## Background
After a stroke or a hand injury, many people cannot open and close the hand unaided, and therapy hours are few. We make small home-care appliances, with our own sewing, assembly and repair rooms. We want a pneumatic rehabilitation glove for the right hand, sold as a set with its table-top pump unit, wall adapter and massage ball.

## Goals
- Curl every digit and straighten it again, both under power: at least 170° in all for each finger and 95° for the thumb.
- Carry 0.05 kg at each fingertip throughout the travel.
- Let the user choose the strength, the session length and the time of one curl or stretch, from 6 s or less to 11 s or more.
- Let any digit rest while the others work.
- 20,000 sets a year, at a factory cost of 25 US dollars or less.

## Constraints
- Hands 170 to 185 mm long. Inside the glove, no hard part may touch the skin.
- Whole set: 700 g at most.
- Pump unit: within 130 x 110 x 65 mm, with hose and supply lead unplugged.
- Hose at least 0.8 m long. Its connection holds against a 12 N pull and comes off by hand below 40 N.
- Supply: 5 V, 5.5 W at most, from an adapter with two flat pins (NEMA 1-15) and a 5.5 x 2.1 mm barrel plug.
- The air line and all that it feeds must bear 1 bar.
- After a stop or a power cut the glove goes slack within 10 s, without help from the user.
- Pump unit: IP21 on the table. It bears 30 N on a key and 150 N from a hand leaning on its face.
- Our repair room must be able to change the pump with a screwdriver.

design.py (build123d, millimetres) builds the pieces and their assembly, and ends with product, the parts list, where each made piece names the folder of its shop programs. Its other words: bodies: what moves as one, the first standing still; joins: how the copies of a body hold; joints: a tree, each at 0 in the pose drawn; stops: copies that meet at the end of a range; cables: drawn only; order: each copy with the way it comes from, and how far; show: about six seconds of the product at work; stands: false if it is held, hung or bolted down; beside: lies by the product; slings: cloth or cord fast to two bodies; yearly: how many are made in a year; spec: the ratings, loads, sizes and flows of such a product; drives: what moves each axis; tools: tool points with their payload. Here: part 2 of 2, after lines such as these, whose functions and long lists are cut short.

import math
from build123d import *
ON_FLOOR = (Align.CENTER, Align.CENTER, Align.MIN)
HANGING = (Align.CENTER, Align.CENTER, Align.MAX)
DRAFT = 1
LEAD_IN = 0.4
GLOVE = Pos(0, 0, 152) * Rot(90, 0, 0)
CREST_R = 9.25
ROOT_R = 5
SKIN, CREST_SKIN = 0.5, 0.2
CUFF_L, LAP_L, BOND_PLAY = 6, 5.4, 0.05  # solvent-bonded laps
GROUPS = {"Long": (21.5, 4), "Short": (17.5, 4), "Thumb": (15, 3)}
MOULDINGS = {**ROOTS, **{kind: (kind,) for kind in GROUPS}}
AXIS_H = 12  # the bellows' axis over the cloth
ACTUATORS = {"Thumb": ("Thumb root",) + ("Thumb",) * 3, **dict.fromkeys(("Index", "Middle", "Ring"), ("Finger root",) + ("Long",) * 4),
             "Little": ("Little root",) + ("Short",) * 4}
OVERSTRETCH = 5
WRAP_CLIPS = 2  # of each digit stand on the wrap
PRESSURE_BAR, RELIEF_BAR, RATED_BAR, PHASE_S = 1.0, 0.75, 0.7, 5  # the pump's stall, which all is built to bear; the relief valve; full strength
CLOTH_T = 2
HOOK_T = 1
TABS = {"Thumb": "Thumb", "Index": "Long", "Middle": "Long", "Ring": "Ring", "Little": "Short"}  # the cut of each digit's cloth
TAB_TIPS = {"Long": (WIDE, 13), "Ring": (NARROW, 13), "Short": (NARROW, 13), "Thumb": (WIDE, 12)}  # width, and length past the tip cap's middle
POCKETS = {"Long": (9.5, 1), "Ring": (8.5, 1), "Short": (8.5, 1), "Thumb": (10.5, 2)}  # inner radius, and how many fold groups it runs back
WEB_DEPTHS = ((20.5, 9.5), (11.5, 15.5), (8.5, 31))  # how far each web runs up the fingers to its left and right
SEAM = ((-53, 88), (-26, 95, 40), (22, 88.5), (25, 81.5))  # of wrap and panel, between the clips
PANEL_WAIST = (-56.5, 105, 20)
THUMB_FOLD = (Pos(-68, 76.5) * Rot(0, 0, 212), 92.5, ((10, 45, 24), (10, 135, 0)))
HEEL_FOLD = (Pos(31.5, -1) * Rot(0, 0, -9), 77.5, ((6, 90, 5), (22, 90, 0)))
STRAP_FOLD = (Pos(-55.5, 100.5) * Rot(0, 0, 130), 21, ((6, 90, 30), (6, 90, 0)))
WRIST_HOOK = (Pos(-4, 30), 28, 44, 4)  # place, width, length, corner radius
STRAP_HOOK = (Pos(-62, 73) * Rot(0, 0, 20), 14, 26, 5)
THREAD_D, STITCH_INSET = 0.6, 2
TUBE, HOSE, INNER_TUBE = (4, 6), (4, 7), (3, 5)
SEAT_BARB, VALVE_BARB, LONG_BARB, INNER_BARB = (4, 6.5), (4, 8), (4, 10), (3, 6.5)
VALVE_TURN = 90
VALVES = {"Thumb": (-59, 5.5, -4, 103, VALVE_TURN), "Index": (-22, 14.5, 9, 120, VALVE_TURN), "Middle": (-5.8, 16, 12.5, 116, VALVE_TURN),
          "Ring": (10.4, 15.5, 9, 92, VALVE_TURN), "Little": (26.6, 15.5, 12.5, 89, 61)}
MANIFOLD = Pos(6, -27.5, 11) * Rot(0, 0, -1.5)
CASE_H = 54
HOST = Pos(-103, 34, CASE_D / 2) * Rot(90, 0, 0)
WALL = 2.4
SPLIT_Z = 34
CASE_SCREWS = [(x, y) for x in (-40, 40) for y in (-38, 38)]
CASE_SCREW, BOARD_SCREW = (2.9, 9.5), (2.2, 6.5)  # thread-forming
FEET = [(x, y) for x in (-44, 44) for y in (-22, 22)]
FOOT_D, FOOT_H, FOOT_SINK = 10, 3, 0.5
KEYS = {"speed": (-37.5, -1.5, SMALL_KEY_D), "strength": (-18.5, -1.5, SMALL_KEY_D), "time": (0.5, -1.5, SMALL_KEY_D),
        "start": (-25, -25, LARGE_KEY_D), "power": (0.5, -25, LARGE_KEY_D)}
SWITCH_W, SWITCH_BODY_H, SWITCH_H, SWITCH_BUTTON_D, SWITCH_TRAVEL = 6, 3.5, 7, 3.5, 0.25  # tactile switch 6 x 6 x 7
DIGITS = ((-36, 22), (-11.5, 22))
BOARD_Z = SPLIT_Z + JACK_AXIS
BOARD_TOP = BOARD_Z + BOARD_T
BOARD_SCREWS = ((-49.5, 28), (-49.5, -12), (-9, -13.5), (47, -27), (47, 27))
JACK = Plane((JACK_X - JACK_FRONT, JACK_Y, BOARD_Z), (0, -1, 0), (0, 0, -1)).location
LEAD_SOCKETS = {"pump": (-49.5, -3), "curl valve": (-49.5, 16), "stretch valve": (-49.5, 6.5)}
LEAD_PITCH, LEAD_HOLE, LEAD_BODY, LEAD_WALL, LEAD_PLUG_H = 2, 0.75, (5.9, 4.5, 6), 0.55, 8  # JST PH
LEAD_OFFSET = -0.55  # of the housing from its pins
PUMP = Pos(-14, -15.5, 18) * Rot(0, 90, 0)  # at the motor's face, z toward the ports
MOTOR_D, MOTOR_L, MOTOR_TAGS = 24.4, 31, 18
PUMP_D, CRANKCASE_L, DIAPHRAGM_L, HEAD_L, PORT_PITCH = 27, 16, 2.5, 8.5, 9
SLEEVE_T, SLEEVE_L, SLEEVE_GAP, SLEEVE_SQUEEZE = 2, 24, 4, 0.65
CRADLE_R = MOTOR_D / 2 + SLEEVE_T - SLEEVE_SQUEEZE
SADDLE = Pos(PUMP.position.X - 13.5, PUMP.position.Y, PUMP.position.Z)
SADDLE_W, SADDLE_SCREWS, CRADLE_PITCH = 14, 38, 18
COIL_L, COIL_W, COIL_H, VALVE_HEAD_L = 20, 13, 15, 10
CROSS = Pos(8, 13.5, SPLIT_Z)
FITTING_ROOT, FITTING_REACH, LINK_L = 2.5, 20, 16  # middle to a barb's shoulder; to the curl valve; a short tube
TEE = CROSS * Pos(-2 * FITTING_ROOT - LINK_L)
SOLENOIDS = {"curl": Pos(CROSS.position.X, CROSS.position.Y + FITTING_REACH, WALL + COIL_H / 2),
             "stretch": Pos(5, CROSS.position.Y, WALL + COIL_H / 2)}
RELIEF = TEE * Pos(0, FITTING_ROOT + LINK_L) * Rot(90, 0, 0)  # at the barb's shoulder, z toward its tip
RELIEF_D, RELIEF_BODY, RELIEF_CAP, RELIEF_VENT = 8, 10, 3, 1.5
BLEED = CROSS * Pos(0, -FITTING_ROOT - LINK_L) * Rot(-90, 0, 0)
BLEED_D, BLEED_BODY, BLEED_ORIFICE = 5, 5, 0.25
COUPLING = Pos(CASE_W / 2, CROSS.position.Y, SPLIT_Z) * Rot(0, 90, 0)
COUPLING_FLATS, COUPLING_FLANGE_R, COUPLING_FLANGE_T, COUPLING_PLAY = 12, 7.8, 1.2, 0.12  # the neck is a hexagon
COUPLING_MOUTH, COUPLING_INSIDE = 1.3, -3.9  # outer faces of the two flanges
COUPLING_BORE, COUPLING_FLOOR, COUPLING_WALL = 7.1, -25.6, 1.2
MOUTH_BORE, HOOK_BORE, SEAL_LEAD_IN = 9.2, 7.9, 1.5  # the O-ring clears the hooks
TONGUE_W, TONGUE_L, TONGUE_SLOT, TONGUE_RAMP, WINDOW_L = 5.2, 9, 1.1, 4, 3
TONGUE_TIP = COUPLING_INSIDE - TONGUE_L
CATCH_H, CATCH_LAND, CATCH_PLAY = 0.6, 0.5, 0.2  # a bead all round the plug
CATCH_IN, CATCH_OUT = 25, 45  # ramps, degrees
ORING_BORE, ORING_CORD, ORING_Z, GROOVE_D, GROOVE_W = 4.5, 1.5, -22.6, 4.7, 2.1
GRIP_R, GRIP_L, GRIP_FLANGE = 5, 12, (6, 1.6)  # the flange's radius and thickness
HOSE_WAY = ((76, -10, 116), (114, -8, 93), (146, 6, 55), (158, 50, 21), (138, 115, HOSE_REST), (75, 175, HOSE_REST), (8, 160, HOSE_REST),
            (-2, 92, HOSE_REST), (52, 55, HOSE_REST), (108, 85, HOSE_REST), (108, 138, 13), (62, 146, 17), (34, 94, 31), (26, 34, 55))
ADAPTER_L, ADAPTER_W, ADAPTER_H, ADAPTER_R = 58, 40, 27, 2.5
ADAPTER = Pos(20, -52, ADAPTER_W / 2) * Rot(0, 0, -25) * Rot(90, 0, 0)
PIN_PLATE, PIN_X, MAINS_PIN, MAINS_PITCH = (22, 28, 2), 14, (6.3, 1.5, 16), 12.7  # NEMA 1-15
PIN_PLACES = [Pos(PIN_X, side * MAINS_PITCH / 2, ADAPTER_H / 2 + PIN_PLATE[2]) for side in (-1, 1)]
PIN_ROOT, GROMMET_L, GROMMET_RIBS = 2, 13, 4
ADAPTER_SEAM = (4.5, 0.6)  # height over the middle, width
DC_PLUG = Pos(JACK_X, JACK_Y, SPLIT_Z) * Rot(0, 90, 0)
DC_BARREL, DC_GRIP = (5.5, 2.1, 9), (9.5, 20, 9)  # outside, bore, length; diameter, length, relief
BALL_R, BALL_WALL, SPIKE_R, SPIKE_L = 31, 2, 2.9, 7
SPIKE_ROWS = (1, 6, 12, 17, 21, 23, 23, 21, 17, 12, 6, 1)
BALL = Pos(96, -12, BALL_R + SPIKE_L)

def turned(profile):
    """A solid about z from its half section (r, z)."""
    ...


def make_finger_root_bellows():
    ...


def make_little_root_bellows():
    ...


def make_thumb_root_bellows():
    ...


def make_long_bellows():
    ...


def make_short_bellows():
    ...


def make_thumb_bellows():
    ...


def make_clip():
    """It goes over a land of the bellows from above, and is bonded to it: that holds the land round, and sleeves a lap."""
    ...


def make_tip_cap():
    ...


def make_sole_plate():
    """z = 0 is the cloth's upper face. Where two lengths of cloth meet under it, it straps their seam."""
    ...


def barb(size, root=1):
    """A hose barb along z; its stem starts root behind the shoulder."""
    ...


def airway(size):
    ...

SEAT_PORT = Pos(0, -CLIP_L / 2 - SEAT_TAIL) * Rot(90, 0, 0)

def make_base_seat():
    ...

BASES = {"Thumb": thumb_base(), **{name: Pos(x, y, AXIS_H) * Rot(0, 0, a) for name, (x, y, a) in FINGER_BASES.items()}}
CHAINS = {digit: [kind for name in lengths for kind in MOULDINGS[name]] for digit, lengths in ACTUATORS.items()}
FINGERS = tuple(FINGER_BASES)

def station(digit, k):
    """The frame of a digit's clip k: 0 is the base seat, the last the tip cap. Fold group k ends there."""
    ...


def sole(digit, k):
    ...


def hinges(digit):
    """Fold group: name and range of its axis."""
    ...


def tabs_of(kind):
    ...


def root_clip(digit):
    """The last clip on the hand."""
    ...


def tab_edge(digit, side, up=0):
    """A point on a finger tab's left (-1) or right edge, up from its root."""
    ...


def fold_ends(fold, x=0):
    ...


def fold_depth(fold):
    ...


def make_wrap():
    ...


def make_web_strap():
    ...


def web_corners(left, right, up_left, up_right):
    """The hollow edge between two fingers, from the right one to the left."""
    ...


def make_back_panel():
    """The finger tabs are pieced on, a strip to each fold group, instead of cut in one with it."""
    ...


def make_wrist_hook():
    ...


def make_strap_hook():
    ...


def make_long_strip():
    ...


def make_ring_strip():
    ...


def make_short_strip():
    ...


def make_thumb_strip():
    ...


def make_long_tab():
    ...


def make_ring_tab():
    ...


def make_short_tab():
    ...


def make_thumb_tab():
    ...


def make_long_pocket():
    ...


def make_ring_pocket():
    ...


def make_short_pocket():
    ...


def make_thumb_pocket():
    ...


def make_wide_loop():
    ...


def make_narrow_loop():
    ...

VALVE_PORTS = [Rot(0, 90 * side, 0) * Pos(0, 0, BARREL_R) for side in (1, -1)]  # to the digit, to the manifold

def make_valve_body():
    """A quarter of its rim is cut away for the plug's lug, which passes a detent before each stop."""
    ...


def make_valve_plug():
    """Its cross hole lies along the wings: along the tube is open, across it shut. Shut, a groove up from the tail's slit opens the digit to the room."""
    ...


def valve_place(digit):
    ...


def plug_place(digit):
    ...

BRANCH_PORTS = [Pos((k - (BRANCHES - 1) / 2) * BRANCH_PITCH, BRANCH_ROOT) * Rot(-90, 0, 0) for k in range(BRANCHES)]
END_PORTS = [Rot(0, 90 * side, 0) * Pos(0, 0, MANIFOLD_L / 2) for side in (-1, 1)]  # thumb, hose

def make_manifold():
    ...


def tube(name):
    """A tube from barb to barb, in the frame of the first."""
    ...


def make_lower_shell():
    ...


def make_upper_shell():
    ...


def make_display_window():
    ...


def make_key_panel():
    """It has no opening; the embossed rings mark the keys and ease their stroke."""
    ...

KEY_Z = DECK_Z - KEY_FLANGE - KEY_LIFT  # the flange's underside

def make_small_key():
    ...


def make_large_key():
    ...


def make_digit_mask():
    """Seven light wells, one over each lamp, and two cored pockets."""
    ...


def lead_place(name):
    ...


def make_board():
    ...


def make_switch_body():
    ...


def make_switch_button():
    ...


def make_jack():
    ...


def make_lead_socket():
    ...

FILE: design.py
def make_lead_plug():
    wide, deep, _ = LEAD_BODY
    with BuildPart() as plug:
        with Locations((0, LEAD_OFFSET, LEAD_PLUG_H)):
            Box(wide - 2 * LEAD_WALL + 0.02, deep - 2 * LEAD_WALL + 0.02, LEAD_PLUG_H - 1.5, align=HANGING)
            Box(LEAD_PITCH - 0.1, deep / 2, LEAD_PLUG_H - 1.5, align=(Align.CENTER, Align.MIN, Align.MAX))
            Box(wide, deep, 1.5, align=HANGING)
        with GridLocations(LEAD_PITCH, 0, 2, 1):
            Cylinder(0.285, 5.5, align=ON_FLOOR, mode=Mode.SUBTRACT)
    return plug.part


# ---- Pump unit: air

PUMP_FACE = CRANKCASE_L + DIAPHRAGM_L + HEAD_L
PUMP_PORTS = {"outlet": Pos(0, -PORT_PITCH / 2, PUMP_FACE), "inlet": Pos(0, PORT_PITCH / 2, PUMP_FACE)}
COMMON_PORT, SIDE_PORT = Pos(VALVE_HEAD_L / 2) * Rot(0, 90, 0), Pos(0, 0, COIL_W / 2)  # joined while the coil is on
REST_PORT = Pos(-VALVE_HEAD_L / 2 - COIL_L) * Rot(0, -90, 0)  # joined to the common port while it is off
CROSS_PORTS = {name: Rot(0, 0, 90 * k) * Rot(0, 90, 0) * Pos(0, 0, FITTING_ROOT) for k, name in enumerate(("socket", "curl", "tee", "bleed"))}
TEE_PORTS = dict(zip(("cross", "relief", "stretch"), CROSS_PORTS.values()))


def make_pump_motor():
    with BuildPart() as motor:
        Cylinder(MOTOR_D / 2, MOTOR_L, align=HANGING)
        fillet(motor.edges().filter_by(GeomType.CIRCLE), 0.8)
        with Locations((0, 0, -MOTOR_L)):
            Cylinder(3.2, 1.5, align=HANGING)
            with GridLocations(0, MOTOR_TAGS, 1, 2):
                Box(2, 0.4, 3, align=HANGING)
    return motor.part


def make_pump_crankcase():
    with BuildPart() as case:
        Cylinder(PUMP_D / 2, CRANKCASE_L, align=ON_FLOOR)
        chamfer(case.edges().group_by(Axis.Z)[0], 1)
    return case.part


def make_pump_diaphragm():
    with BuildPart() as rim:
        with Locations((0, 0, CRANKCASE_L + DIAPHRAGM_L / 2)):
            Cylinder(PUMP_D / 2 - 0.2, 1.2 * DIAPHRAGM_L)  # squeezed between crankcase and head
    return rim.part


def make_pump_head():
    with BuildPart() as head:
        with Locations((0, 0, PUMP_FACE)):
            Cylinder(PUMP_D / 2, HEAD_L, align=HANGING)
            with PolarLocations(PUMP_D / 2 - 2.5, 3):
                Cylinder(1.8, 1.2, align=ON_FLOOR)  # screw heads
        with Locations(*PUMP_PORTS.values()):
            add(barb(INNER_BARB))
            Cylinder(airway(INNER_BARB), 2 * INNER_BARB[1], mode=Mode.SUBTRACT)
    return head.part


def make_pump_sleeve():
    with BuildPart() as sleeve:
        with BuildSketch(Plane.XZ):
            with Locations(((MOTOR_D + SLEEVE_T) / 2, 0)):
                Rectangle(SLEEVE_T, SLEEVE_L)
        revolve(axis=Axis.Z, revolution_arc=360 - SLEEVE_GAP)
    return sleeve.part


def saddle_envelope():
    with BuildPart() as form:
        with BuildSketch():
            RectangleRounded(SADDLE_W, SADDLE_SCREWS + 8, 3)
        extrude(amount=CRADLE_R + 2 * WALL, taper=3 * DRAFT)
    return form.part


def make_pump_saddle():
    with BuildPart() as saddle:
        with BuildSketch(Plane.YZ):
            Circle(CRADLE_R + WALL)
            Rectangle(2 * SADDLE_SCREWS, 2 * WALL)
            Circle(CRADLE_R, mode=Mode.SUBTRACT)
        extrude(amount=SADDLE_W, both=True)
        add(saddle_envelope(), mode=Mode.INTERSECT)
        with GridLocations(0, SADDLE_SCREWS, 1, 2):
            Hole(CASE_SCREW[0] / 2 + 0.2)
    return saddle.part


def make_solenoid_coil():
    with BuildPart() as coil:
        with Locations((-(VALVE_HEAD_L + COIL_L) / 2, 0, 0)):
            Box(COIL_L, COIL_W, COIL_H)
            Box(COIL_L - 2.4, COIL_W, COIL_H - 2.4, mode=Mode.SUBTRACT)  # the iron frame
            Cylinder(COIL_W / 2 - 0.6, COIL_L, rotation=(0, 90, 0))
        with Locations(REST_PORT):
            add(barb(INNER_BARB))
            Cylinder(airway(INNER_BARB), 2 * INNER_BARB[1], mode=Mode.SUBTRACT)
    return coil.part


def make_solenoid_head():
    with BuildPart() as head:
        Box(VALVE_HEAD_L, COIL_W, COIL_W)
        fillet(head.edges().filter_by(Axis.X), 2.5)
        with Locations(COMMON_PORT, SIDE_PORT):
            add(barb(INNER_BARB))
            Cylinder(airway(INNER_BARB), 2 * (INNER_BARB[1] + 0.5), mode=Mode.SUBTRACT)
        Cylinder(2, 4, rotation=(0, 90, 0), mode=Mode.SUBTRACT)
    return head.part


def fitting(ports):
    with BuildPart() as piece:
        Box(2 * FITTING_ROOT, 2 * FITTING_ROOT, 2 * FITTING_ROOT)
        with Locations(*ports):
            add(barb(INNER_BARB))
        with Locations(*ports), Locations((0, 0, -FITTING_ROOT)):
            Cylinder(airway(INNER_BARB), FITTING_ROOT + INNER_BARB[1], align=ON_FLOOR, mode=Mode.SUBTRACT)
    return piece.part


def make_tee():
    return fitting(TEE_PORTS.values())


def make_cross():
    return fitting(CROSS_PORTS.values())


def make_relief_valve():
    """A spring poppet that lifts to the vent in its cap; it is drawn shut."""
    with BuildPart() as valve:
        Cylinder(RELIEF_D / 2 - 0.4, RELIEF_BODY, align=HANGING)
        with Locations((0, 0, -RELIEF_BODY)):
            Cylinder(RELIEF_D / 2, RELIEF_CAP, align=ON_FLOOR)
            Cylinder(RELIEF_VENT / 2, RELIEF_CAP, align=ON_FLOOR, mode=Mode.SUBTRACT)
        add(barb(INNER_BARB))
        Cylinder(airway(INNER_BARB), INNER_BARB[1], align=ON_FLOOR, mode=Mode.SUBTRACT)
    return valve.part


def make_bleed():
    with BuildPart() as bleed:
        Cylinder(BLEED_D / 2, BLEED_BODY, align=HANGING)
        add(barb(INNER_BARB))
        Cylinder(airway(INNER_BARB), INNER_BARB[1], align=ON_FLOOR, mode=Mode.SUBTRACT)
        Cylinder(BLEED_ORIFICE / 2, BLEED_BODY, align=HANGING, mode=Mode.SUBTRACT)
        with Locations((0, 0, -BLEED_BODY)):
            Cylinder(BLEED_D / 2 - 1, BLEED_BODY - 1, align=ON_FLOOR, mode=Mode.SUBTRACT)
    return bleed.part


SOCKET_PORT = Pos(0, 0, COUPLING_FLOOR - 1.5 * COUPLING_WALL) * Rot(180, 0, 0)
PLUG_PORT = Pos(0, 0, COUPLING_MOUTH + GRIP_L)


def socket_bore():
    """The mouth clears the plug's bead all round, but for a flat hook on each of the two tongues; the sealing bore lies behind them."""
    seal, hook, mouth, sill = COUPLING_BORE / 2, HOOK_BORE / 2, MOUTH_BORE / 2, TONGUE_TIP - WINDOW_L
    with BuildPart() as bore:
        add(turned([(0, COUPLING_FLOOR), (seal, COUPLING_FLOOR), (seal, sill - SEAL_LEAD_IN), (hook, sill), (mouth, sill),
                    (mouth, COUPLING_MOUTH - LEAD_IN), (mouth + LEAD_IN, COUPLING_MOUTH), (0, COUPLING_MOUTH)]))
        with BuildSketch(Plane.XZ):
            with BuildLine():
                Polyline((hook, sill), (hook, TONGUE_TIP + CATCH_LAND), (mouth + CATCH_PLAY, TONGUE_TIP + TONGUE_RAMP), (mouth + CATCH_PLAY, sill), close=True)
            make_face()
            mirror(about=Plane.YZ)
        extrude(amount=TONGUE_W / 2, both=True, mode=Mode.SUBTRACT)
    return bore.part


def make_air_socket():
    """It lies inside the case; two flanges hold it in the notch between the shells, and its hexagon keeps it from turning."""
    body, barrel, back = MOUTH_BORE / 2 + COUPLING_WALL, COUPLING_BORE / 2 + COUPLING_WALL, SOCKET_PORT.position.Z
    outer, inner, sill = COUPLING_MOUTH - COUPLING_FLANGE_T, COUPLING_INSIDE + COUPLING_FLANGE_T, TONGUE_TIP - WINDOW_L
    with BuildPart() as socket:
        add(turned([(0, back), (2.6, back), (barrel, back + COUPLING_WALL), (barrel, sill - 2 * SEAL_LEAD_IN), (body, sill - COUPLING_WALL), (body, COUPLING_INSIDE),
                    (COUPLING_FLANGE_R, COUPLING_INSIDE + 0.05), (COUPLING_FLANGE_R, inner - 0.05), (body, inner), (body, outer),
                    (COUPLING_FLANGE_R, outer + 0.05), (COUPLING_FLANGE_R, COUPLING_MOUTH), (0, COUPLING_MOUTH)]))
        with BuildSketch(Plane.XY.offset(inner - 0.1)):
            RegularPolygon(COUPLING_FLATS / 2, 6, major_radius=False, rotation=30)
        extrude(amount=outer - inner + 0.2)
        add(socket_bore(), mode=Mode.SUBTRACT)
        with Locations(SOCKET_PORT):
            add(barb(INNER_BARB))
            Cylinder(airway(INNER_BARB), 2 * INNER_BARB[1], mode=Mode.SUBTRACT)
        with BuildSketch(Plane.YZ):
            with Locations((0, COUPLING_INSIDE)):
                Rectangle(TONGUE_W + 2 * TONGUE_SLOT, TONGUE_L + WINDOW_L, align=(Align.CENTER, Align.MAX))
                Rectangle(TONGUE_W, TONGUE_L, align=(Align.CENTER, Align.MAX), mode=Mode.SUBTRACT)
        extrude(amount=COUPLING_FLANGE_R, both=True, mode=Mode.SUBTRACT)
    return socket.part


def make_hose_plug():
    """Round throughout: it latches at any roll, and swivels with the hose."""
    nose, shank, guide = (bore / 2 - COUPLING_PLAY for bore in (COUPLING_BORE, HOOK_BORE, MOUTH_BORE))
    tip, back, bead, (flange, thick) = COUPLING_FLOOR + 0.5, COUPLING_MOUTH + GRIP_L, shank + CATCH_H, GRIP_FLANGE
    low, high = ORING_Z - GROOVE_W / 2, ORING_Z + GROOVE_W / 2
    heel = TONGUE_TIP - CATCH_PLAY
    crest = heel - CATCH_H / math.tan(math.radians(CATCH_OUT))
    toe = crest - CATCH_LAND - (bead - nose) / math.tan(math.radians(CATCH_IN))
    with BuildPart() as plug:
        add(turned([(0, tip), (nose - LEAD_IN, tip), (nose, tip + LEAD_IN), (nose, low), (GROOVE_D / 2, low), (GROOVE_D / 2, high), (nose, high),
                    (nose, toe), (bead, crest - CATCH_LAND), (bead, crest), (shank, heel), (shank, COUPLING_INSIDE), (guide, COUPLING_INSIDE + SEAL_LEAD_IN),
                    (guide, COUPLING_MOUTH), (flange, COUPLING_MOUTH + 0.05), (flange, COUPLING_MOUTH + thick), (GRIP_R, COUPLING_MOUTH + thick + LEAD_IN),
                    (GRIP_R - 0.8, back - GRIP_L / 2), (GRIP_R, back - 2), (GRIP_R, back - 0.1), (2.2, back), (0, back)]))
        with Locations(PLUG_PORT):
            add(barb(LONG_BARB))
        Cylinder(airway(LONG_BARB), -2 * COUPLING_FLOOR, mode=Mode.SUBTRACT)
    return plug.part


def make_o_ring():
    with BuildPart() as ring:
        Torus((ORING_BORE + ORING_CORD) / 2, ORING_CORD / 2)
    return ring.part


def tapping_screw(size):
    d, long = size
    head, high = 0.95 * d, 0.83 * d
    return turned([(0, -long), (0.1 * d, -long), (d / 2, 0.8 * d - long), (d / 2, 0), (head, 0), (head, 0.58 * high), (0.62 * d, high), (0, high)])


def make_case_screw():
    return tapping_screw(CASE_SCREW)


def make_board_screw():
    return tapping_screw(BOARD_SCREW)


def make_foot():
    return turned([(0, 0), (FOOT_D / 2, 0), (0.42 * FOOT_D, -FOOT_H), (0, -FOOT_H)])


# ---- Adapter and ball

def grommet(root, tip, long):
    """A ribbed bend guard along z."""
    with BuildPart() as guard:
        Cone(root, tip, long, align=ON_FLOOR)
        for k in range(1, GROMMET_RIBS + 1):
            share = k / (GROMMET_RIBS + 1)
            with Locations((0, 0, share * long)):
                Torus(root + share * (tip - root), 0.5, mode=Mode.SUBTRACT)
    return guard.part


def make_adapter_case():
    seam_z, seam_w = ADAPTER_SEAM
    with BuildPart() as case:
        Box(ADAPTER_L, ADAPTER_W, ADAPTER_H)
        fillet(case.edges(), ADAPTER_R)
        with BuildSketch(Plane.XY.offset(seam_z)):
            Rectangle(ADAPTER_L + 1, ADAPTER_W + 1)
            RectangleRounded(ADAPTER_L - 2 * seam_w, ADAPTER_W - 2 * seam_w, ADAPTER_R - seam_w, mode=Mode.SUBTRACT)
        extrude(amount=seam_w, mode=Mode.SUBTRACT)
        with BuildSketch(Plane.XY.offset(ADAPTER_H / 2)):
            with Locations((PIN_X, 0)):
                RectangleRounded(*PIN_PLATE[:2], 2)
        extrude(amount=PIN_PLATE[2])
        with Locations(Pos(-ADAPTER_L / 2) * Rot(0, -90, 0)):
            add(grommet(4.2, 2.6, GROMMET_L))
        with Locations(*PIN_PLACES):
            add(make_mains_pin(), mode=Mode.SUBTRACT)
    return case.part


def make_mains_pin():
    wide, thick, long = MAINS_PIN
    with BuildPart() as pin:
        Box(wide, thick, long, align=ON_FLOOR)
        chamfer(pin.edges().filter_by(Axis.Y).group_by(Axis.Z)[-1], 1.2)
        Box(wide, thick, PIN_ROOT, align=HANGING)
        with Locations((0, 0, -PIN_ROOT)):
            Box(wide + 2 * thick, thick, PIN_ROOT, align=HANGING)  # anchored in the case
    return pin.part


def make_dc_plug():
    (outside, bore, barrel), (grip, long, relief) = DC_BARREL, DC_GRIP
    with BuildPart() as plug:
        add(turned([(bore / 2, 0.5), (bore / 2, -barrel), (outside / 2, -barrel), (outside / 2, 0), (grip / 2, 0), (grip / 2, long - 2), (3.4, long), (0, long), (0, 0.5)]))
        with Locations((0, 0, long)):
            add(grommet(3.4, 2.4, relief))
    return plug.part


def make_massage_ball():
    spike = turned([(0, BALL_R - 1), (SPIKE_R, BALL_R - 1), (0.8, BALL_R + SPIKE_L - 0.5), (0.4, BALL_R + SPIKE_L), (0, BALL_R + SPIKE_L)])
    step = 180 / (len(SPIKE_ROWS) - 1)
    with BuildPart() as ball:
        Sphere(BALL_R, rotation=(step / 2, 0, 0))
        with Locations(*[Rot(0, 0, 360 * (k + row / 2) / count) * Rot(0, row * step, 0) for row, count in enumerate(SPIKE_ROWS) for k in range(count)]):
            add(spike)
        Sphere(BALL_R - BALL_WALL, mode=Mode.SUBTRACT)
    return ball.part


# ---- Air lines: size, each end (its barb's shoulder and size), and points on the way

def in_host(*points):
    return [(HOST * Pos(p)).position for p in points]


FEED_PORTS = dict(zip(CHAINS, (END_PORTS[0], *BRANCH_PORTS)))
THUMB_FEED_WAY = [(GLOVE * Pos(-43, -20.5, 3)).position]
TUBES = {
    **{f"{digit} tube": (TUBE, (GLOVE * BASES[digit] * SEAT_PORT, SEAT_BARB), (GLOVE * valve_place(digit) * VALVE_PORTS[0], VALVE_BARB), ()) for digit in CHAINS},
    **{f"{digit} feed tube": (TUBE, (GLOVE * valve_place(digit) * VALVE_PORTS[1], VALVE_BARB), (GLOVE * MANIFOLD * port, LONG_BARB),
                              THUMB_FEED_WAY if digit == "Thumb" else ()) for digit, port in FEED_PORTS.items()},
    "Hose": (HOSE, (GLOVE * MANIFOLD * END_PORTS[1], LONG_BARB), (HOST * COUPLING * PLUG_PORT, LONG_BARB), HOSE_WAY),
    "Pressure tube": (INNER_TUBE, (HOST * PUMP * PUMP_PORTS["outlet"], INNER_BARB), (HOST * SOLENOIDS["curl"] * COMMON_PORT, INNER_BARB), in_host((39, -12, 16), (45, 7, 14), (39, 25, 11))),
    "Suction tube": (INNER_TUBE, (HOST * PUMP * PUMP_PORTS["inlet"], INNER_BARB), (HOST * SOLENOIDS["stretch"] * COMMON_PORT, INNER_BARB), ()),
    "Curl tube": (INNER_TUBE, (HOST * SOLENOIDS["curl"] * SIDE_PORT, INNER_BARB), (HOST * CROSS * CROSS_PORTS["curl"], INNER_BARB), ()),
    "Stretch tube": (INNER_TUBE, (HOST * SOLENOIDS["stretch"] * REST_PORT, INNER_BARB), (HOST * TEE * TEE_PORTS["stretch"], INNER_BARB),
                     in_host((-39, TEE.position.Y, 22))),
    "Link tube": (INNER_TUBE, (HOST * CROSS * CROSS_PORTS["tee"], INNER_BARB), (HOST * TEE * TEE_PORTS["cross"], INNER_BARB), ()),
    "Relief tube": (INNER_TUBE, (HOST * TEE * TEE_PORTS["relief"], INNER_BARB), (HOST * RELIEF, INNER_BARB), ()),
    "Bleed tube": (INNER_TUBE, (HOST * CROSS * CROSS_PORTS["bleed"], INNER_BARB), (HOST * BLEED, INNER_BARB), ()),
    "Socket tube": (INNER_TUBE, (HOST * CROSS * CROSS_PORTS["socket"], INNER_BARB), (HOST * COUPLING * SOCKET_PORT, INNER_BARB), ()),
}


def lengths_of(name):
    """Each copy of a bellows: its digit, and the clip that it ends in."""
    return [(digit, k) for digit, lengths in ACTUATORS.items() for k, other in enumerate(lengths, root_clip(digit)) if other == name]


def bellows_places(name):
    return [GLOVE * station(digit, k - len(MOULDINGS[name])) for digit, k in lengths_of(name)]


def strips_of(kind):
    return [(digit, k) for digit in tabs_of(kind) for k in hinges(digit) if k < len(CHAINS[digit])]


CLIPS = [(digit, k) for digit, chain in CHAINS.items() for k in range(1, len(chain))]
LOOPS = {"Wide": tabs_of("Long"), "Narrow": tabs_of("Ring") + tabs_of("Short")}
SOLES = [(digit, k) for digit, chain in CHAINS.items() for k in range(len(chain) + 1)]
UNDER_CLOTH = Pos(0, 0, -CLOTH_T)
FACE = HOST * Pos(0, 0, CASE_H)
UPSIDE_DOWN = Rot(180, 0, 0)


def key_place(name, z):
    return HOST * Pos(*KEYS[name][:2], z)


def copies(piece, places):
    return [place * piece for place in places]


def laid(name):
    return TUBES[name][1][0] * tube(name)


if __name__ == "__main__":
    assembly = Compound(children=[
        GLOVE * make_wrap(),  # Wrap-1
        GLOVE * make_back_panel(),  # Back panel-1
        GLOVE * Pos(0, 0, HOOK_T + CLOTH_T) * make_web_strap(),  # Web strap-1
        GLOVE * STRAP_HOOK[0] * Pos(0, 0, HOOK_T) * make_strap_hook(),  # Strap hook-1
        GLOVE * WRIST_HOOK[0] * Pos(0, 0, fold_depth(HEEL_FOLD)) * make_wrist_hook(),  # Wrist hook-1
        *copies(make_long_strip(), [GLOVE * sole(*at) for at in strips_of("Long")]),  # Long strip
        *copies(make_ring_strip(), [GLOVE * sole(*at) for at in strips_of("Ring")]),  # Ring strip
        *copies(make_short_strip(), [GLOVE * sole(*at) for at in strips_of("Short")]),  # Short strip
        *copies(make_thumb_strip(), [GLOVE * sole(*at) for at in strips_of("Thumb")]),  # Thumb strip
        *copies(make_long_tab(), [GLOVE * sole(digit, -1) for digit in tabs_of("Long")]),  # Long tab
        GLOVE * sole("Ring", -1) * make_ring_tab(),  # Ring tab-1
        GLOVE * sole("Little", -1) * make_short_tab(),  # Short tab-1
        GLOVE * sole("Thumb", -1) * make_thumb_tab(),  # Thumb tab-1
        *copies(make_long_pocket(), [GLOVE * sole(digit, -1) * UNDER_CLOTH for digit in tabs_of("Long")]),  # Long pocket
        GLOVE * sole("Ring", -1) * UNDER_CLOTH * make_ring_pocket(),  # Ring pocket-1
        GLOVE * sole("Little", -1) * UNDER_CLOTH * make_short_pocket(),  # Short pocket-1
        GLOVE * sole("Thumb", -1) * UNDER_CLOTH * make_thumb_pocket(),  # Thumb pocket-1
        *copies(make_wide_loop(), [GLOVE * sole(digit, -3) * UNDER_CLOTH for digit in LOOPS["Wide"]]),  # Wide loop
        *copies(make_narrow_loop(), [GLOVE * sole(digit, -3) * UNDER_CLOTH for digit in LOOPS["Narrow"]]),  # Narrow loop
        *copies(make_base_seat(), [GLOVE * base for base in BASES.values()]),  # Base seat
        *copies(make_clip(), [GLOVE * station(*at) for at in CLIPS]),  # Clip
        *copies(make_tip_cap(), [GLOVE * station(digit, len(chain)) for digit, chain in CHAINS.items()]),  # Tip cap
        *copies(make_sole_plate(), [GLOVE * sole(*at) for at in SOLES]),  # Sole plate
        *copies(make_finger_root_bellows(), bellows_places("Finger root")),  # Finger root bellows
        *copies(make_little_root_bellows(), bellows_places("Little root")),  # Little root bellows
        *copies(make_thumb_root_bellows(), bellows_places("Thumb root")),  # Thumb root bellows
        *copies(make_long_bellows(), bellows_places("Long")),  # Long bellows
        *copies(make_short_bellows(), bellows_places("Short")),  # Short bellows
        *copies(make_thumb_bellows(), bellows_places("Thumb")),  # Thumb bellows
        *copies(make_valve_body(), [GLOVE * valve_place(digit) for digit in CHAINS]),  # Valve body
        *copies(make_valve_plug(), [GLOVE * plug_place(digit) for digit in CHAINS]),  # Valve plug
        GLOVE * MANIFOLD * make_manifold(),  # Manifold-1
        laid("Thumb tube"),  # Thumb tube-1
        laid("Index tube"),  # Index tube-1
        laid("Middle tube"),  # Middle tube-1
        laid("Ring tube"),  # Ring tube-1
        laid("Little tube"),  # Little tube-1
        laid("Thumb feed tube"),  # Thumb feed tube-1
        laid("Index feed tube"),  # Index feed tube-1
        laid("Middle feed tube"),  # Middle feed tube-1
        laid("Ring feed tube"),  # Ring feed tube-1
        laid("Little feed tube"),  # Little feed tube-1
        laid("Hose"),  # Hose-1
        HOST * COUPLING * make_hose_plug(),  # Hose plug-1
        HOST * COUPLING * Pos(0, 0, ORING_Z) * make_o_ring(),  # O-ring-1
        HOST * COUPLING * make_air_socket(),  # Air socket-1
        HOST * make_lower_shell(),  # Lower shell-1
        HOST * make_upper_shell(),  # Upper shell-1

        FACE * make_display_window(),  # Display window-1
        FACE * make_key_panel(),  # Key panel-1
        *copies(make_small_key(), [key_place(name, KEY_Z) for name in ("speed", "strength", "time")]),  # Small key
        key_place("start", KEY_Z) * make_large_key(),  # Start key-1
        key_place("power", KEY_Z) * make_large_key(),  # Power key-1
        *copies(make_switch_body(), [key_place(name, BOARD_TOP) for name in KEYS]),  # Switch body
        *copies(make_switch_button(), [key_place(name, BOARD_TOP) for name in KEYS]),  # Switch button
        *copies(make_digit_mask(), [HOST * Pos(x, y, BOARD_TOP) for x, y in DIGITS]),  # Digit mask
        HOST * Pos(0, 0, BOARD_Z) * make_board(),  # Board-1
        HOST * JACK * make_jack(),  # Jack-1
        *copies(make_lead_socket(), [HOST * lead_place(name) for name in LEAD_SOCKETS]),  # Lead socket
        *copies(make_lead_plug(), [HOST * lead_place(name) for name in LEAD_SOCKETS]),  # Lead plug
        HOST * PUMP * make_pump_motor(),  # Pump motor-1
        HOST * PUMP * make_pump_crankcase(),  # Pump crankcase-1
        HOST * PUMP * make_pump_diaphragm(),  # Pump diaphragm-1
        HOST * PUMP * make_pump_head(),  # Pump head-1
        HOST * SADDLE * Rot(0, 90, 0) * Rot(0, 0, 90) * make_pump_sleeve(),  # Pump sleeve-1
        HOST * SADDLE * make_pump_saddle(),  # Pump saddle-1
        *copies(make_solenoid_coil(), [HOST * place for place in SOLENOIDS.values()]),  # Solenoid coil
        *copies(make_solenoid_head(), [HOST * place for place in SOLENOIDS.values()]),  # Solenoid head
        HOST * CROSS * make_cross(),  # Cross-1
        HOST * TEE * make_tee(),  # Tee-1
        HOST * RELIEF * make_relief_valve(),  # Relief valve-1
        HOST * BLEED * make_bleed(),  # Bleed-1
        laid("Pressure tube"),  # Pressure tube-1
        laid("Suction tube"),  # Suction tube-1
        laid("Curl tube"),  # Curl tube-1
        laid("Stretch tube"),  # Stretch tube-1
        laid("Link tube"),  # Link tube-1
        laid("Relief tube"),  # Relief tube-1
        laid("Bleed tube"),  # Bleed tube-1
        laid("Socket tube"),  # Socket tube-1
        *copies(make_case_screw(), [HOST * Pos(x, y, SPLIT_Z - WALL) * UPSIDE_DOWN for x, y in CASE_SCREWS]),  # Case screw
        *copies(make_case_screw(), [HOST * SADDLE * Pos(0, side * SADDLE_SCREWS / 2, WALL) for side in (-1, 1)]),  # Case screw
        *copies(make_board_screw(), [HOST * Pos(x, y, BOARD_Z) * UPSIDE_DOWN for x, y in BOARD_SCREWS]),  # Board screw
        *copies(make_foot(), [HOST * Pos(x, y, FOOT_SINK) for x, y in FEET]),  # Foot
        ADAPTER * make_adapter_case(),  # Adapter case-1
        *copies(make_mains_pin(), [ADAPTER * place for place in PIN_PLACES]),  # Mains pin
        HOST * DC_PLUG * make_dc_plug(),  # DC plug-1
        BALL * make_massage_ball(),  # Massage ball-1
    ])


# ---- Names of the copies, the bodies that they move with, and their joins

def clip_name(digit, k):
    if k in (0, len(CHAINS[digit])):
        return f"{'Tip cap' if k else 'Base seat'}-{[*CHAINS].index(digit) + 1}"
    return f"Clip-{CLIPS.index((digit, k)) + 1}"


def sole_name(digit, k):
    return f"Sole plate-{SOLES.index((digit, k)) + 1}"


def bellows_name(digit, k):
    """The bellows that reaches clip k."""
    k = max(k, root_clip(digit))
    name = ACTUATORS[digit][k - root_clip(digit)]
    return f"{name} bellows-{lengths_of(name).index((digit, k)) + 1}"


def tip_cloth(digit, what):
    return f"{TABS[digit]} {what}-{tabs_of(TABS[digit]).index(digit) + 1}"


def loop_name(digit):
    return next(f"{kind} loop-{digits.index(digit) + 1}" for kind, digits in LOOPS.items() if digit in digits)


def cloth_name(digit, k):
    """The cloth that reaches clip k."""
    kind = TABS[digit]
    if k <= root_clip(digit):
        return "Wrap-1" if k < WRAP_CLIPS or digit == "Thumb" else "Back panel-1"
    if (digit, k) in strips_of(kind):
        return f"{kind} strip-{strips_of(kind).index((digit, k)) + 1}"
    return tip_cloth(digit, "tab")


def link(digit, k):
    """The body that carries clip k."""
    passed = [name for at, (name, _) in hinges(digit).items() if at <= k]
    return f"{digit.lower()} {passed[-1]}" if passed else "hand"


def point(place, x=0, y=0, z=0):
    return [round(v, 3) for v in (place * Pos(x, y, z)).position]


def way(place, x=0, y=0, z=0):
    return [round(v, 5) for v in (place * Pos(x, y, z)).position - place.position]


def put(names, place, direction, travel):
    return {"put": [names] if isinstance(names, str) else names, "from": way(place, *direction), "travel": travel}


def numbered(name, count, first=1):
    return [f"{name}-{k}" for k in range(first, first + count)]


def made(name, material, finish, **more):
    return {name: {"folder": name.lower().replace(" ", "_"), "material": material, "finish": finish, **more}}


def bought(name, sold_as, material, finish, **more):
    return {name: {"bought": sold_as, "material": material, "finish": finish, **more}}


BLUE, BLACK, GLOSS, PANEL = "#1c3fd6 fabric", "#121212 fabric", "#161616 plastic", "#2c2c30 plastic"
PUMP_UNIT = "diaphragm air pump, 370 motor 5 V 0.5 A, 2.5 l/min, +100 and -60 kPa"
SOLENOID_UNIT = "miniature solenoid air valve 3/2, 5 V 0.25 A"
SWITCH_UNIT = "tactile switch 6 x 6 x 7, surface mount, 1.6 N"
ADAPTER_UNIT = "plug-in power supply 100-240 V to 5 V, 2 A, 10 W, two flat pins"
X, Y, Z, LEFT, BACK, DOWN = (1, 0, 0), (0, 1, 0), (0, 0, 1), (-1, 0, 0), (0, -1, 0), (0, 0, -1)

pieces = {
    **made("Wrap", "fabric", BLACK), **made("Strap hook", "fabric", BLACK), **made("Wrist hook", "fabric", BLACK),
    **{name: entry for cloth in ("Back panel", "Web strap", *[f"{kind} {what}" for what in ("strip", "tab", "pocket") for kind in TAB_TIPS],
                                 "Wide loop", "Narrow loop") for name, entry in made(cloth, "fabric", BLUE).items()},
    **{name: entry for kind in MOULDINGS for name, entry in made(f"{kind} bellows", "PVC", GLOSS, flexible=True).items()},  # 96 Shore A
    **made("Base seat", "ABS", GLOSS), **made("Clip", "ABS", GLOSS), **made("Tip cap", "ABS", GLOSS), **made("Sole plate", "ABS", GLOSS),
    **made("Valve body", "TPE", GLOSS), **made("Valve plug", "acetal (POM)", "white plastic"), **made("Manifold", "PP", GLOSS),
    **made("Hose plug", "acetal (POM)", "white plastic"), **made("Air socket", "acetal (POM)", "white plastic"),
    **made("Lower shell", "ABS", "#2545c8 plastic"), **made("Upper shell", "ABS", "#2545c8 plastic"),
    **made("Display window", "PC", "#0c0c0e plastic"), **made("Key panel", "PC", PANEL),  # the window is smoked and lets the lit digits through
    **made("Small key", "ABS", "white plastic"), **made("Start key", "ABS", "white plastic", folder="large_key"),
    **made("Power key", "ABS", "white plastic", folder="large_key"), **made("Digit mask", "ABS", "white plastic"),
    **made("Board", "FR4", "green"), **made("Pump sleeve", "foam", "black foam"), **made("Pump saddle", "ABS", "white plastic"),
    **{name: {"bought": f"soft {'silicone' if size == INNER_TUBE else 'PVC'} tube {size[1]} x {size[0]}, cut to length ({name.lower()})", "tube": size[1], "flexible": True,
              "material": "silicone" if size == INNER_TUBE else "PVC", "finish": "white plastic" if size == INNER_TUBE else GLOSS} for name, (size, *_) in TUBES.items()},
    **bought("Pump motor", PUMP_UNIT, "steel", "nickel", grams=48), **bought("Pump crankcase", PUMP_UNIT, "acetal (POM)", "white plastic", grams=7),
    **bought("Pump diaphragm", PUMP_UNIT, "rubber EPDM", "black rubber", grams=2), **bought("Pump head", PUMP_UNIT, "ABS", "#d8d4b8 plastic", grams=5),
    **bought("Solenoid coil", SOLENOID_UNIT, "steel", "zinc steel", grams=14), **bought("Solenoid head", SOLENOID_UNIT, "acetal (POM)", "white plastic", grams=2),
    **bought("Tee", "barbed tee for 3 mm bore", "PP", "white plastic", grams=0.3), **bought("Cross", "barbed cross for 3 mm bore", "PP", "white plastic", grams=0.35),
    **bought("Relief valve", f"miniature air relief valve, opens at {100 * RELIEF_BAR:.0f} kPa, barb for 3 mm bore", "acetal (POM)", "white plastic", grams=0.9),
    **bought("Bleed", f"orifice restrictor {BLEED_ORIFICE} mm with filter, barb for 3 mm bore", "PP", "grey plastic", grams=0.15),
    **bought("Switch body", SWITCH_UNIT, "PA6", "black plastic", grams=0.25), **bought("Switch button", SWITCH_UNIT, "acetal (POM)", "grey plastic", grams=0.06),
    **bought("Jack", "DC barrel socket 5.5 x 2.1, for boards, 24 V 2.5 A", "PBT", "black plastic", grams=1.7),
    **bought("Lead socket", "JST PH header, 2 poles, 2 A", "PA6", "white plastic", grams=0.2),
    **bought("Lead plug", "JST PH crimp housing, 2 poles, 2 A", "PA6", "white plastic", grams=0.1),
    **bought("Adapter case", ADAPTER_UNIT, "ABS V0", "#222224 plastic", grams=82), **bought("Mains pin", ADAPTER_UNIT, "brass", "nickel", grams=1.3),
    **bought("DC plug", "DC plug 5.5 x 2.1, moulded on the adapter's lead", "PVC", "black plastic", grams=5),
    **bought("Massage ball", "spiked massage ball 75", "PVC", "#2f9df0 plastic", grams=45, prop=True),
    "O-ring": {"bought": f"ORING {ORING_BORE}x{ORING_CORD}"}, "Foot": {"bought": f"FOOT {FOOT_D}x{FOOT_H}"},
    "Case screw": {"bought": "TAPPING {}x{}".format(*CASE_SCREW)}, "Board screw": {"bought": "TAPPING {}x{}".format(*BOARD_SCREW)},
}

bodies, joints, stops, drives, slings = {"hand": ["Wrap-1"]}, [], [], [], []
joins = [["Wrap-1", "Back panel-1", "sew"], ["Wrap-1", "Web strap-1", "sew"], ["Web strap-1", "Strap hook-1", "sew"], ["Wrap-1", "Wrist hook-1", "sew"]]
cloth_steps = [{"put": ["Wrap-1"]}, put("Wrist hook-1", GLOVE, BACK, 60), put("Back panel-1", GLOVE, Z, 10),
               put("Strap hook-1", GLOVE, Z, 10), put("Web strap-1", GLOVE * STRAP_FOLD[0], X, 90)]
sole_steps, pocket_steps, actuator_steps, line_steps = [], [], [], []

# A fold group pushes with the air pressure on its mean section, at the height of its axis over the cloth's upper facing, which takes the pull and is the hinge.
HINGE_DROP = AXIS_H
TORQUE_PER_BAR = 0.1 * math.pi * ((CREST_R - CREST_SKIN + ROOT_R - SKIN) / 2) ** 2 * HINGE_DROP / 1000
# Straight, all of that is left for the wearer. At the rated pressure the folds' own spring takes up to 24% at half range, and nearly two thirds at the end.
FOLD_LOSS = 0.24

for n, (digit, chain) in enumerate(CHAINS.items(), 1):
    last, base = len(chain), GLOVE * BASES[digit]
    lengths = [clip_name(digit, 0), *[bellows_name(digit, k) for k in range(root_clip(digit), last + 1)], clip_name(digit, last)]
    joins += [[*pair, "glue"] for pair in zip(lengths, lengths[1:])]
    joins += [[clip_name(digit, k), bellows_name(digit, k), "glue"] for k in range(1, last)]
    joins += [[sole_name(digit, k), clip_name(digit, k), "glue"] for k in range(last + 1)]
    joins += [[sole_name(digit, k), cloth_name(digit, k), "sew"] for k in range(last + 1)]
    for k, (part, span) in hinges(digit).items():
        name, parent, fold_group, cloth = link(digit, k), link(digit, k - 1), bellows_name(digit, k), cloth_name(digit, k)
        bodies[name] = [clip_name(digit, k), sole_name(digit, k), fold_group, cloth]
        joints.append({"name": name, "type": "hinge", "on": parent, "moves": name, "at": point(GLOVE * station(digit, k), 0, -GROUPS[chain[k - 1]][0] / 2, -HINGE_DROP),
                       "axis": way(base, -1), "range": [-OVERSTRETCH, span], "flexes": fold_group})
        drives.append({"joint": name, "by": [clip_name(digit, k - 1), fold_group], "rated": round((1 - FOLD_LOSS) * RATED_BAR * TORQUE_PER_BAR, 3),
                       "peak": round(RATED_BAR * TORQUE_PER_BAR, 3), "speed": span / PHASE_S})
        joins.append([cloth_name(digit, k - 1), cloth, "sew"])  # glued and blind-stitched; a panel cut in one piece has no such seam
        joins.append([sole_name(digit, k - 1), cloth, "sew"])
        slings.append([cloth, parent, name])
        cloth_steps.append(put(cloth, base, Z, 10))
    finger_pocket, mouth = tip_cloth(digit, "pocket"), last - POCKETS[TABS[digit]][1]
    bodies[link(digit, mouth)].append(finger_pocket)
    joins += [[finger_pocket, cloth_name(digit, k), "sew"] for k in range(mouth, last + 1)]
    slings.append([finger_pocket, link(digit, mouth), link(digit, last)])
    pocket_steps.append(put(finger_pocket, base, Y, 45))
    if digit in FINGERS:
        bodies[link(digit, last - 2)].append(loop_name(digit))
        joins.append([loop_name(digit), cloth_name(digit, last - 2), "sew"])
        pocket_steps.append(put(loop_name(digit), base, DOWN, 20))
    sole_steps.append(put([sole_name(digit, k) for k in range(last + 1)], base, Z, 10))
    actuator_steps += [{"group": digit, "steps": [{"put": lengths[:1]}, *[put(name, base, Y, CUFF_L + 2) for name in lengths[1:]],
                                                  put([clip_name(digit, k) for k in range(1, last)], base, Z, 25)]},
                       put(f"@{digit}", base, Z, 30)]

    valve, plug, handle, turned_by = f"Valve body-{n}", f"Valve plug-{n}", f"{digit.lower()} valve", VALVES[digit][-1]
    bodies[handle] = [plug]
    joints.append({"name": handle, "type": "hinge", "on": "hand", "moves": handle, "at": point(GLOVE * valve_place(digit)), "axis": way(GLOVE, *Z),
                   "range": [-turned_by, VALVE_TURN - turned_by], "holds_by": [plug, valve]})
    stops += [{"joint": handle, "at": end, "between": [plug, valve]} for end in joints[-1]["range"]]
    joins.append([plug, valve, "snap"])
    joins += [[clip_name(digit, 0), f"{digit} tube-1", "press"], [f"{digit} tube-1", valve, "press"], [valve, f"{digit} feed tube-1", "press"], [f"{digit} feed tube-1", "Manifold-1", "press"]]
    line_steps += [put(f"{digit} tube-1", base, BACK, 10), put(valve, GLOVE * valve_place(digit), LEFT, 10),
                   put(f"{digit} feed tube-1", GLOVE * valve_place(digit), LEFT, 10)]

KEY_CAPS = dict(zip(KEYS, (*numbered("Small key", 3), "Start key-1", "Power key-1")))
for n, (name, cap) in enumerate(KEY_CAPS.items(), 1):
    bodies[f"{name} key"] = [cap, f"Switch button-{n}"]
    joints.append({"name": f"{name} key", "type": "slide", "on": "hand", "moves": f"{name} key", "at": point(key_place(name, KEY_Z)), "axis": way(HOST, *DOWN), "range": [0, SWITCH_TRAVEL]})
    joins.append([f"Switch body-{n}", "Board-1", "solder"])

TUBE_ENDS = {"Hose": ("Manifold-1", "Hose plug-1"), "Pressure tube": ("Pump head-1", "Solenoid head-1"), "Suction tube": ("Pump head-1", "Solenoid head-2"),
             "Curl tube": ("Solenoid head-1", "Cross-1"), "Stretch tube": ("Solenoid coil-2", "Tee-1"), "Link tube": ("Cross-1", "Tee-1"),
             "Relief tube": ("Tee-1", "Relief valve-1"), "Bleed tube": ("Cross-1", "Bleed-1"), "Socket tube": ("Cross-1", "Air socket-1")}
joins += [
    *[[f"{name}-1", end, "press"] for name, ends in TUBE_ENDS.items() for end in ends],
    ["Hose plug-1", "Air socket-1", "snap"], ["Jack-1", "Board-1", "solder"],
    ["DC plug-1", "Jack-1", "press"],  # held by the jack's spring contact
    *[[socket, "Board-1", "solder"] for socket in numbered("Lead socket", 3)],
    *[[plug, socket, "press"] for plug, socket in zip(numbered("Lead plug", 3), numbered("Lead socket", 3))],  # a friction lock
    # by their adhesive backing, or double-sided tape
    ["Pump sleeve-1", "Pump motor-1", "glue"],
    *[[name, "Lower shell-1", "glue"] for name in (*numbered("Solenoid coil", 2), *numbered("Foot", 4))],
    ["Display window-1", "Upper shell-1", "glue"], ["Key panel-1", "Upper shell-1", "glue"],
]

host_steps = [
    {"put": ["Lower shell-1"]},
    {"group": "pump", "steps": [{"put": ["Pump motor-1", "Pump crankcase-1", "Pump diaphragm-1", "Pump head-1"]}, put("Pump sleeve-1", HOST, LEFT, 32)]},
    put("@pump", HOST, Z, 40), put("Pump saddle-1", HOST, Z, 25), put(numbered("Case screw", 2, 5), HOST, Z, 30),
    *[put([f"Solenoid coil-{n}", f"Solenoid head-{n}"], HOST, Z, 40) for n in (1, 2)],
    put("Suction tube-1", HOST, X, 8), put("Pressure tube-1", HOST, X, 7),
    {"group": "outlet", "steps": [{"put": ["Cross-1"]}, *[put(name, HOST, direction, 8) for direction, names in (
        (Y, ["Curl tube-1"]), (X, ["Socket tube-1", "Air socket-1"]), (BACK, ["Bleed tube-1", "Bleed-1"]), (LEFT, ["Link tube-1", "Tee-1"]),
        (Y, ["Relief tube-1", "Relief valve-1"])) for name in names]]},
    put("@outlet", HOST, Z, 25), put("Stretch tube-1", HOST, LEFT, 8),
    {"group": "board", "steps": [
        {"put": ["Board-1"]}, *[put([f"Switch body-{n}", f"Switch button-{n}"], HOST, Z, 10) for n in range(1, len(KEYS) + 1)],
        put("Jack-1", HOST, DOWN, 10), put(numbered("Lead socket", 3), HOST, DOWN, 10), put([*KEY_CAPS.values()], HOST, Z, 10)]},
    {"group": "top", "steps": [{"put": ["Upper shell-1"]}, put("@board", HOST, DOWN, 25), put(numbered("Board screw", 5), HOST, DOWN, 15),
                               put(numbered("Lead plug", 3), HOST, DOWN, 10)]},
    put("@top", HOST, Z, 20), put(numbered("Case screw", 4), HOST, DOWN, 45), put(numbered("Digit mask", 2), HOST, Z, 15),
    put(["Display window-1", "Key panel-1"], HOST, Z, 5), put(numbered("Foot", 4), HOST, DOWN, 5),
]
order = [
    *cloth_steps, *sole_steps, *pocket_steps, *actuator_steps, *line_steps, put("Manifold-1", GLOVE * MANIFOLD, BACK, 14),
    *[{**put(f"Valve plug-{n}", GLOVE, Z, 22), "turn": {"at": point(GLOVE * valve_place(digit)), "axis": way(GLOVE, *Z), "angle": -VALVES[digit][-1]}}
      for n, digit in sorted(enumerate(VALVES, 1), key=lambda pair: VALVES[pair[1]][2])],  # each goes in open, the lowest first, and is then turned
    put("Hose-1", GLOVE * MANIFOLD, X, 12),
    {"group": "plug", "steps": [{"put": ["Hose plug-1"]}, put("O-ring-1", HOST, LEFT, 6)]}, put("@plug", HOST, LEFT, 12),
    {"group": "unit", "steps": host_steps}, put("@unit", HOST, LEFT, 32),
    put("DC plug-1", HOST, X, 14), {"put": ["Adapter case-1", *numbered("Mains pin", 2)], "from": Z, "travel": 10}, {"put": ["Massage ball-1"], "from": BACK, "travel": 40},
]


def lead(socket, side, *rest):
    """One wire from its plug under the board, by points and headings in the pump unit."""
    start = lead_place(socket) * Pos(side * LEAD_PITCH / 2, 0, LEAD_PLUG_H)
    return {"d": 1.2, "finish": "red plastic" if side < 0 else "black plastic",
            "through": [["hand", point(HOST * start), way(HOST, *DOWN)], *[["hand", point(HOST, *at), way(HOST, *heading)] for at, heading in rest]]}


# Each lead has a service loop, so that the top can be lifted off and its plug reached.
LOOP_R, LOOP_LOW, LOOP_HIGH, LOOP_END = 4, 28.5, 36.5, -6


def loop_out(socket, side):
    """Up from the plug, and along under the board."""
    x, y = LEAD_SOCKETS[socket][0], LEAD_SOCKETS[socket][1] + side
    return (((x + LOOP_R, y, LOOP_LOW), X), ((x + 2 * LOOP_R, y, LOOP_LOW + LOOP_R), Z), ((x + 3 * LOOP_R, y, LOOP_HIGH), X), ((LOOP_END, y, LOOP_HIGH), X))


def into_coil(name, side):
    return [(point(SOLENOIDS[name], REST_PORT.position.X - short, -5, 3 * side), X) for short in (8, 0)]


def pump_lead(side):
    y, tag = PUMP.position.Y - side, point(PUMP, 0, -side * MOTOR_TAGS / 2, -MOTOR_L - 2.5)
    return lead("pump", side, *loop_out("pump", side), ((side, -9, LOOP_HIGH), BACK), ((LOOP_END, y, LOOP_HIGH), LEFT), ((-45, y, LOOP_HIGH), LEFT),
                ((-52, y - 3 * side, LOOP_LOW), (0, -0.6 * side, -1)), (tag, (1, 0, -0.6)))


def stretch_lead(side):
    y = LEAD_SOCKETS["stretch valve"][1] + side
    return lead("stretch valve", side, *loop_out("stretch valve", side), ((LOOP_END + LOOP_R, y, LOOP_LOW + LOOP_R), DOWN), ((LOOP_END, y, LOOP_LOW), LEFT),
                ((-31, y, LOOP_LOW), LEFT), ((-38, y + 1, 20), DOWN), *into_coil("stretch", side))


def curl_lead(side):
    x, z = LEAD_SOCKETS["curl valve"][0], LOOP_LOW - 1 + side
    return lead("curl valve", side, ((x, 21, z), Y), ((x + 5, 26, z), X), ((LOOP_END, 26, z), X), ((LOOP_END + LOOP_R, 30, z), Y), ((LOOP_END, 34, z), LEFT),
                ((-25, 34, z), LEFT), ((-32 - side, 31, 19), DOWN), *into_coil("curl", side))


# Supply: 5 V, 2 A, from the adapter by its lead and the jack J1, through the resettable fuse F1 (1.5 A). 1.1 A at most, with lamps and sounder.
#   The drive rail hangs on it by the series switch Q4, which the flip-flop U2 holds on through Q5.
#   Pause and power clear U2 through diodes of their own, whatever the controller U1 does; only a fresh edge from U1 sets it again.
#   Pump motor, 0.5 A (1.4 A seized): drive rail, resettable fuse F2 (holds 0.6 A, trips by 1.2 A), socket J2, its own two wires, Q1.
#   Curl valve, 0.25 A: drive rail, J3, Q2. Stretch valve, 0.25 A: drive rail, J4, Q3.
#   U1 halves the valves' current once they have pulled in, and then starts the pump at half voltage, 0.7 A at most.
#   All five keys also go to inputs of U1. There is no sensor, encoder or brake, and no wire to the glove.
# Air: both coils on: room, stretch valve, pump, curl valve, glove. Both off: glove, stretch valve, pump, curl valve, room.
#   The bleed on the glove's line is always open, so the pump's speed sets the pressure, however many digits work: up to 0.7 bar, and down to -0.45.
#   The relief valve opens at 0.75 bar if the bleed clogs. Stopped or without power, suction is gone through the bleed in about 7 s; pressure also leaves through the pump.
CORD_D = 3
CORD_HANK = (((-28, -50, 6), (0, -1, -0.6)), ((-12, -92, 1.5), (1, -0.3, 0)), ((25, -100, 1.5), (1, 0, 0)), ((62, -112, 1.5), (1, -0.2, 0)), ((74, -100, 1.5), (0, 1, 0)),
             ((60, -90, 1.5), (-1, -0.2, 0)), ((25, -104, 5), (-1, -0.4, 0)), ((-10, -120, 1.5), (-1, -0.2, 0)), ((-24, -109, 1.5), (0, 1, 0)), ((-8, -99, 5), (1, 0, 0)),
             ((25, -100, 8.5), (1, 0.2, 0)), ((62, -82, 3), (1, 0.3, 0)), ((80, -88, 3), (0.2, -1, 0)), ((62, -102, 5.5), (-1, 0, 0)), ((25, -96, 4.5), (-1, 0.3, 0)),
             ((-20, -76, 5), (-1, 0.6, 0)), ((-38, -42, 1.5), (0, 1, 0)), ((-15, -17, 6), (1, 0.3, 0.3)), ((4, -8, 22), (0.2, 0.5, 1)))
TIE_D = 1.2  # the twist tie round the hank
CORD_TIE = (((25, -103.5, 0.8), (0, -1, 0.4)), ((25, -106.3, 5), (0, 0, 1)), ((25, -100, 10.8), (0, 1, 0)), ((25, -93.7, 4.5), (0, 0, -1)), ((25, -96.5, 0.8), (0, -1, -0.4)))


def edge_stitch(digit):
    """The thread that runs up one edge of a digit's cloth, round its tip and down the other."""
    wide, past = TAB_TIPS[TABS[digit]]
    r, last, run = wide / 2 - STITCH_INSET, len(CHAINS[digit]), range(root_clip(digit), len(CHAINS[digit]))

    def stitch(k, angle, y=0):
        place = GLOVE * sole(digit, k) * Pos(0, y, THREAD_D / 2) * Rot(0, 0, -angle)
        return [link(digit, k), point(place, -r), way(place, *Y)]

    return [*[stitch(k, 0) for k in run], *[stitch(last, angle, past - wide / 2) for angle in range(0, 181, 45)], *[stitch(k, 180) for k in run[::-1]]]


def stitch_row(*corners):
    """A thread on the back of the hand, straight from corner to corner and rounded at each."""
    points = [Vector(x, y, THREAD_D / 2) for x, y, *_ in corners]
    legs = [(a, b, (b - a).normalized()) for a, b in zip(points, points[1:])]
    return [["hand", point(GLOVE, *at), way(GLOVE, *heading)] for a, b, heading in legs for at in (a + heading * STITCH_INSET, b - heading * STITCH_INSET)]


def web_stitch(left, right, ups):
    """The thread round a web, from the row on one finger to the row on the next."""
    start, _, end = (Vector(*corner[:2], THREAD_D / 2) for corner in web_corners(left, right, *ups))
    turns = [GLOVE * Plane((start + end) / 2, start - end, Z).location * Rot(0, 0, -angle) for angle in (0, 90, 180)]
    return [["hand", point(turn, (end - start).length / 2 + STITCH_INSET), way(turn, *BACK)] for turn in turns]


def panel_stitches():
    """Round the three webs, and down the panel's free edge."""
    webs = [web_stitch(*web) for web in zip(FINGERS, FINGERS[1:], WEB_DEPTHS)]
    return [*webs, stitch_row(*[(x + STITCH_INSET, y) for x, y in (tab_edge("Index", -1, STITCH_INSET), PANEL_WAIST[:2], SEAM[0])])]


def wrap_stitches():
    """The seam to the panel, and the cuff's edge."""
    return [stitch_row(*SEAM[:3]), stitch_row(*[(x, y + STITCH_INSET) for x, y, *_ in (fold_ends(THUMB_FOLD)[1], fold_ends(HEEL_FOLD)[0])])]


def hook_stitch():
    """The thread round the strap's hook patch."""
    place, wide, long, radius = STRAP_HOOK
    x, y = wide / 2 - radius, long / 2 - radius
    turns = [GLOVE * place * Pos(*centre, HOOK_T + CLOTH_T + THREAD_D / 2) * Rot(0, 0, 90 * (k + step))
             for k, centre in enumerate(((x, y), (-x, y), (-x, -y), (x, -y))) for step in (0, 1)]
    return [["hand", point(turn, radius - STITCH_INSET / 2), way(turn, *Y)] for turn in turns + turns[:1]]


cables = [
    *[{"d": THREAD_D, "finish": "#152fa8 fabric", "through": thread} for thread in (*map(edge_stitch, CHAINS), *panel_stitches(), hook_stitch())],
    *[{"d": THREAD_D, "finish": "#262626 fabric", "through": thread} for thread in wrap_stitches()],
    {"d": TIE_D, "finish": "#7a2a30 plastic", "through": [["hand", at, heading] for at, heading in CORD_TIE]},
    *[wire(side) for wire in (pump_lead, stretch_lead, curl_lead) for side in (-1, 1)],
    {"d": CORD_D, "finish": "black plastic", "through": [
        ["hand", point(ADAPTER, -ADAPTER_L / 2 - GROMMET_L), way(ADAPTER, -1)], *[["hand", at, heading] for at, heading in CORD_HANK],
        ["hand", point(HOST * DC_PLUG, z=DC_GRIP[1] + DC_GRIP[2]), way(HOST, -1)]]},
]

OPEN = {f"{digit.lower()} valve": -turned_by for digit, (*_, turned_by) in VALVES.items()}
SHUT = {name: angle + VALVE_TURN for name, angle in OPEN.items()}
DRIVEN = {joint["name"]: joint["range"][1] for joint in joints if "flexes" in joint}


def curled(share, digits=CHAINS):
    return {name: round(share * end * (0.7 if name.startswith("thumb") else 1)) for name, end in DRIVEN.items() if name.split()[0].capitalize() in digits}


product = {
    "name": "Pneumatic hand rehabilitation glove with pump unit",
    "yearly": 20000,
    "pieces": pieces, "bodies": bodies, "joins": joins, "joints": joints, "stops": stops, "drives": drives, "slings": slings, "cables": cables, "order": order,
    "tools": [{"on": clip_name(digit, len(chain)), "at": point(GLOVE * sole(digit, -1), z=-CLOTH_T), "payload_kg": 0.05} for digit, chain in CHAINS.items()],
    "show": [{"move": OPEN, "seconds": 0.8}, {"move": {"start key": SWITCH_TRAVEL}, "seconds": 0.2}, {"move": {"start key": 0}, "seconds": 0.2},
             {"move": curled(0.8), "seconds": 1.7}, {"move": curled(0), "seconds": 1.3},
             {"move": {name: angle for name, angle in SHUT.items() if name.split()[0] not in ("thumb", "index")}, "seconds": 0.5},
             {"move": curled(0.65, ("Thumb", "Index")), "seconds": 1.2}, {"move": curled(0), "seconds": 1}],
    "stands": False,
    "beside": ["Massage ball-1"],
    "spec": {
        "grams": 600,
        "volts": 5, "watts": 5.5, "ip": 21,  # on its feet
        "loads": [{"in": name, "bar": PRESSURE_BAR} for name in ("Manifold-1", "Long bellows-1")]
                 + [{"on": "Start key-1", "newtons": 30, "way": way(HOST, *DOWN)}, {"on": "Hose plug-1", "newtons": 12, "way": way(HOST, *X)},
                    {"on": "Upper shell-1", "newtons": 150, "way": way(HOST, *DOWN)}],  # a heavy finger; three times the air's push; a hand that leans
        "flows": [{"of": "air", "bar": PRESSURE_BAR, "in": point(HOST * SOLENOIDS["curl"] * SIDE_PORT, z=INNER_BARB[1] + 1), "out": point(GLOVE * station(digit, len(chain))),
                   "open": {f"{digit.lower()} valve": OPEN[f"{digit.lower()} valve"]}, "shut": {f"{digit.lower()} valve": SHUT[f"{digit.lower()} valve"]},
                   "bore": 1.2} for digit, chain in CHAINS.items()],
    },
}
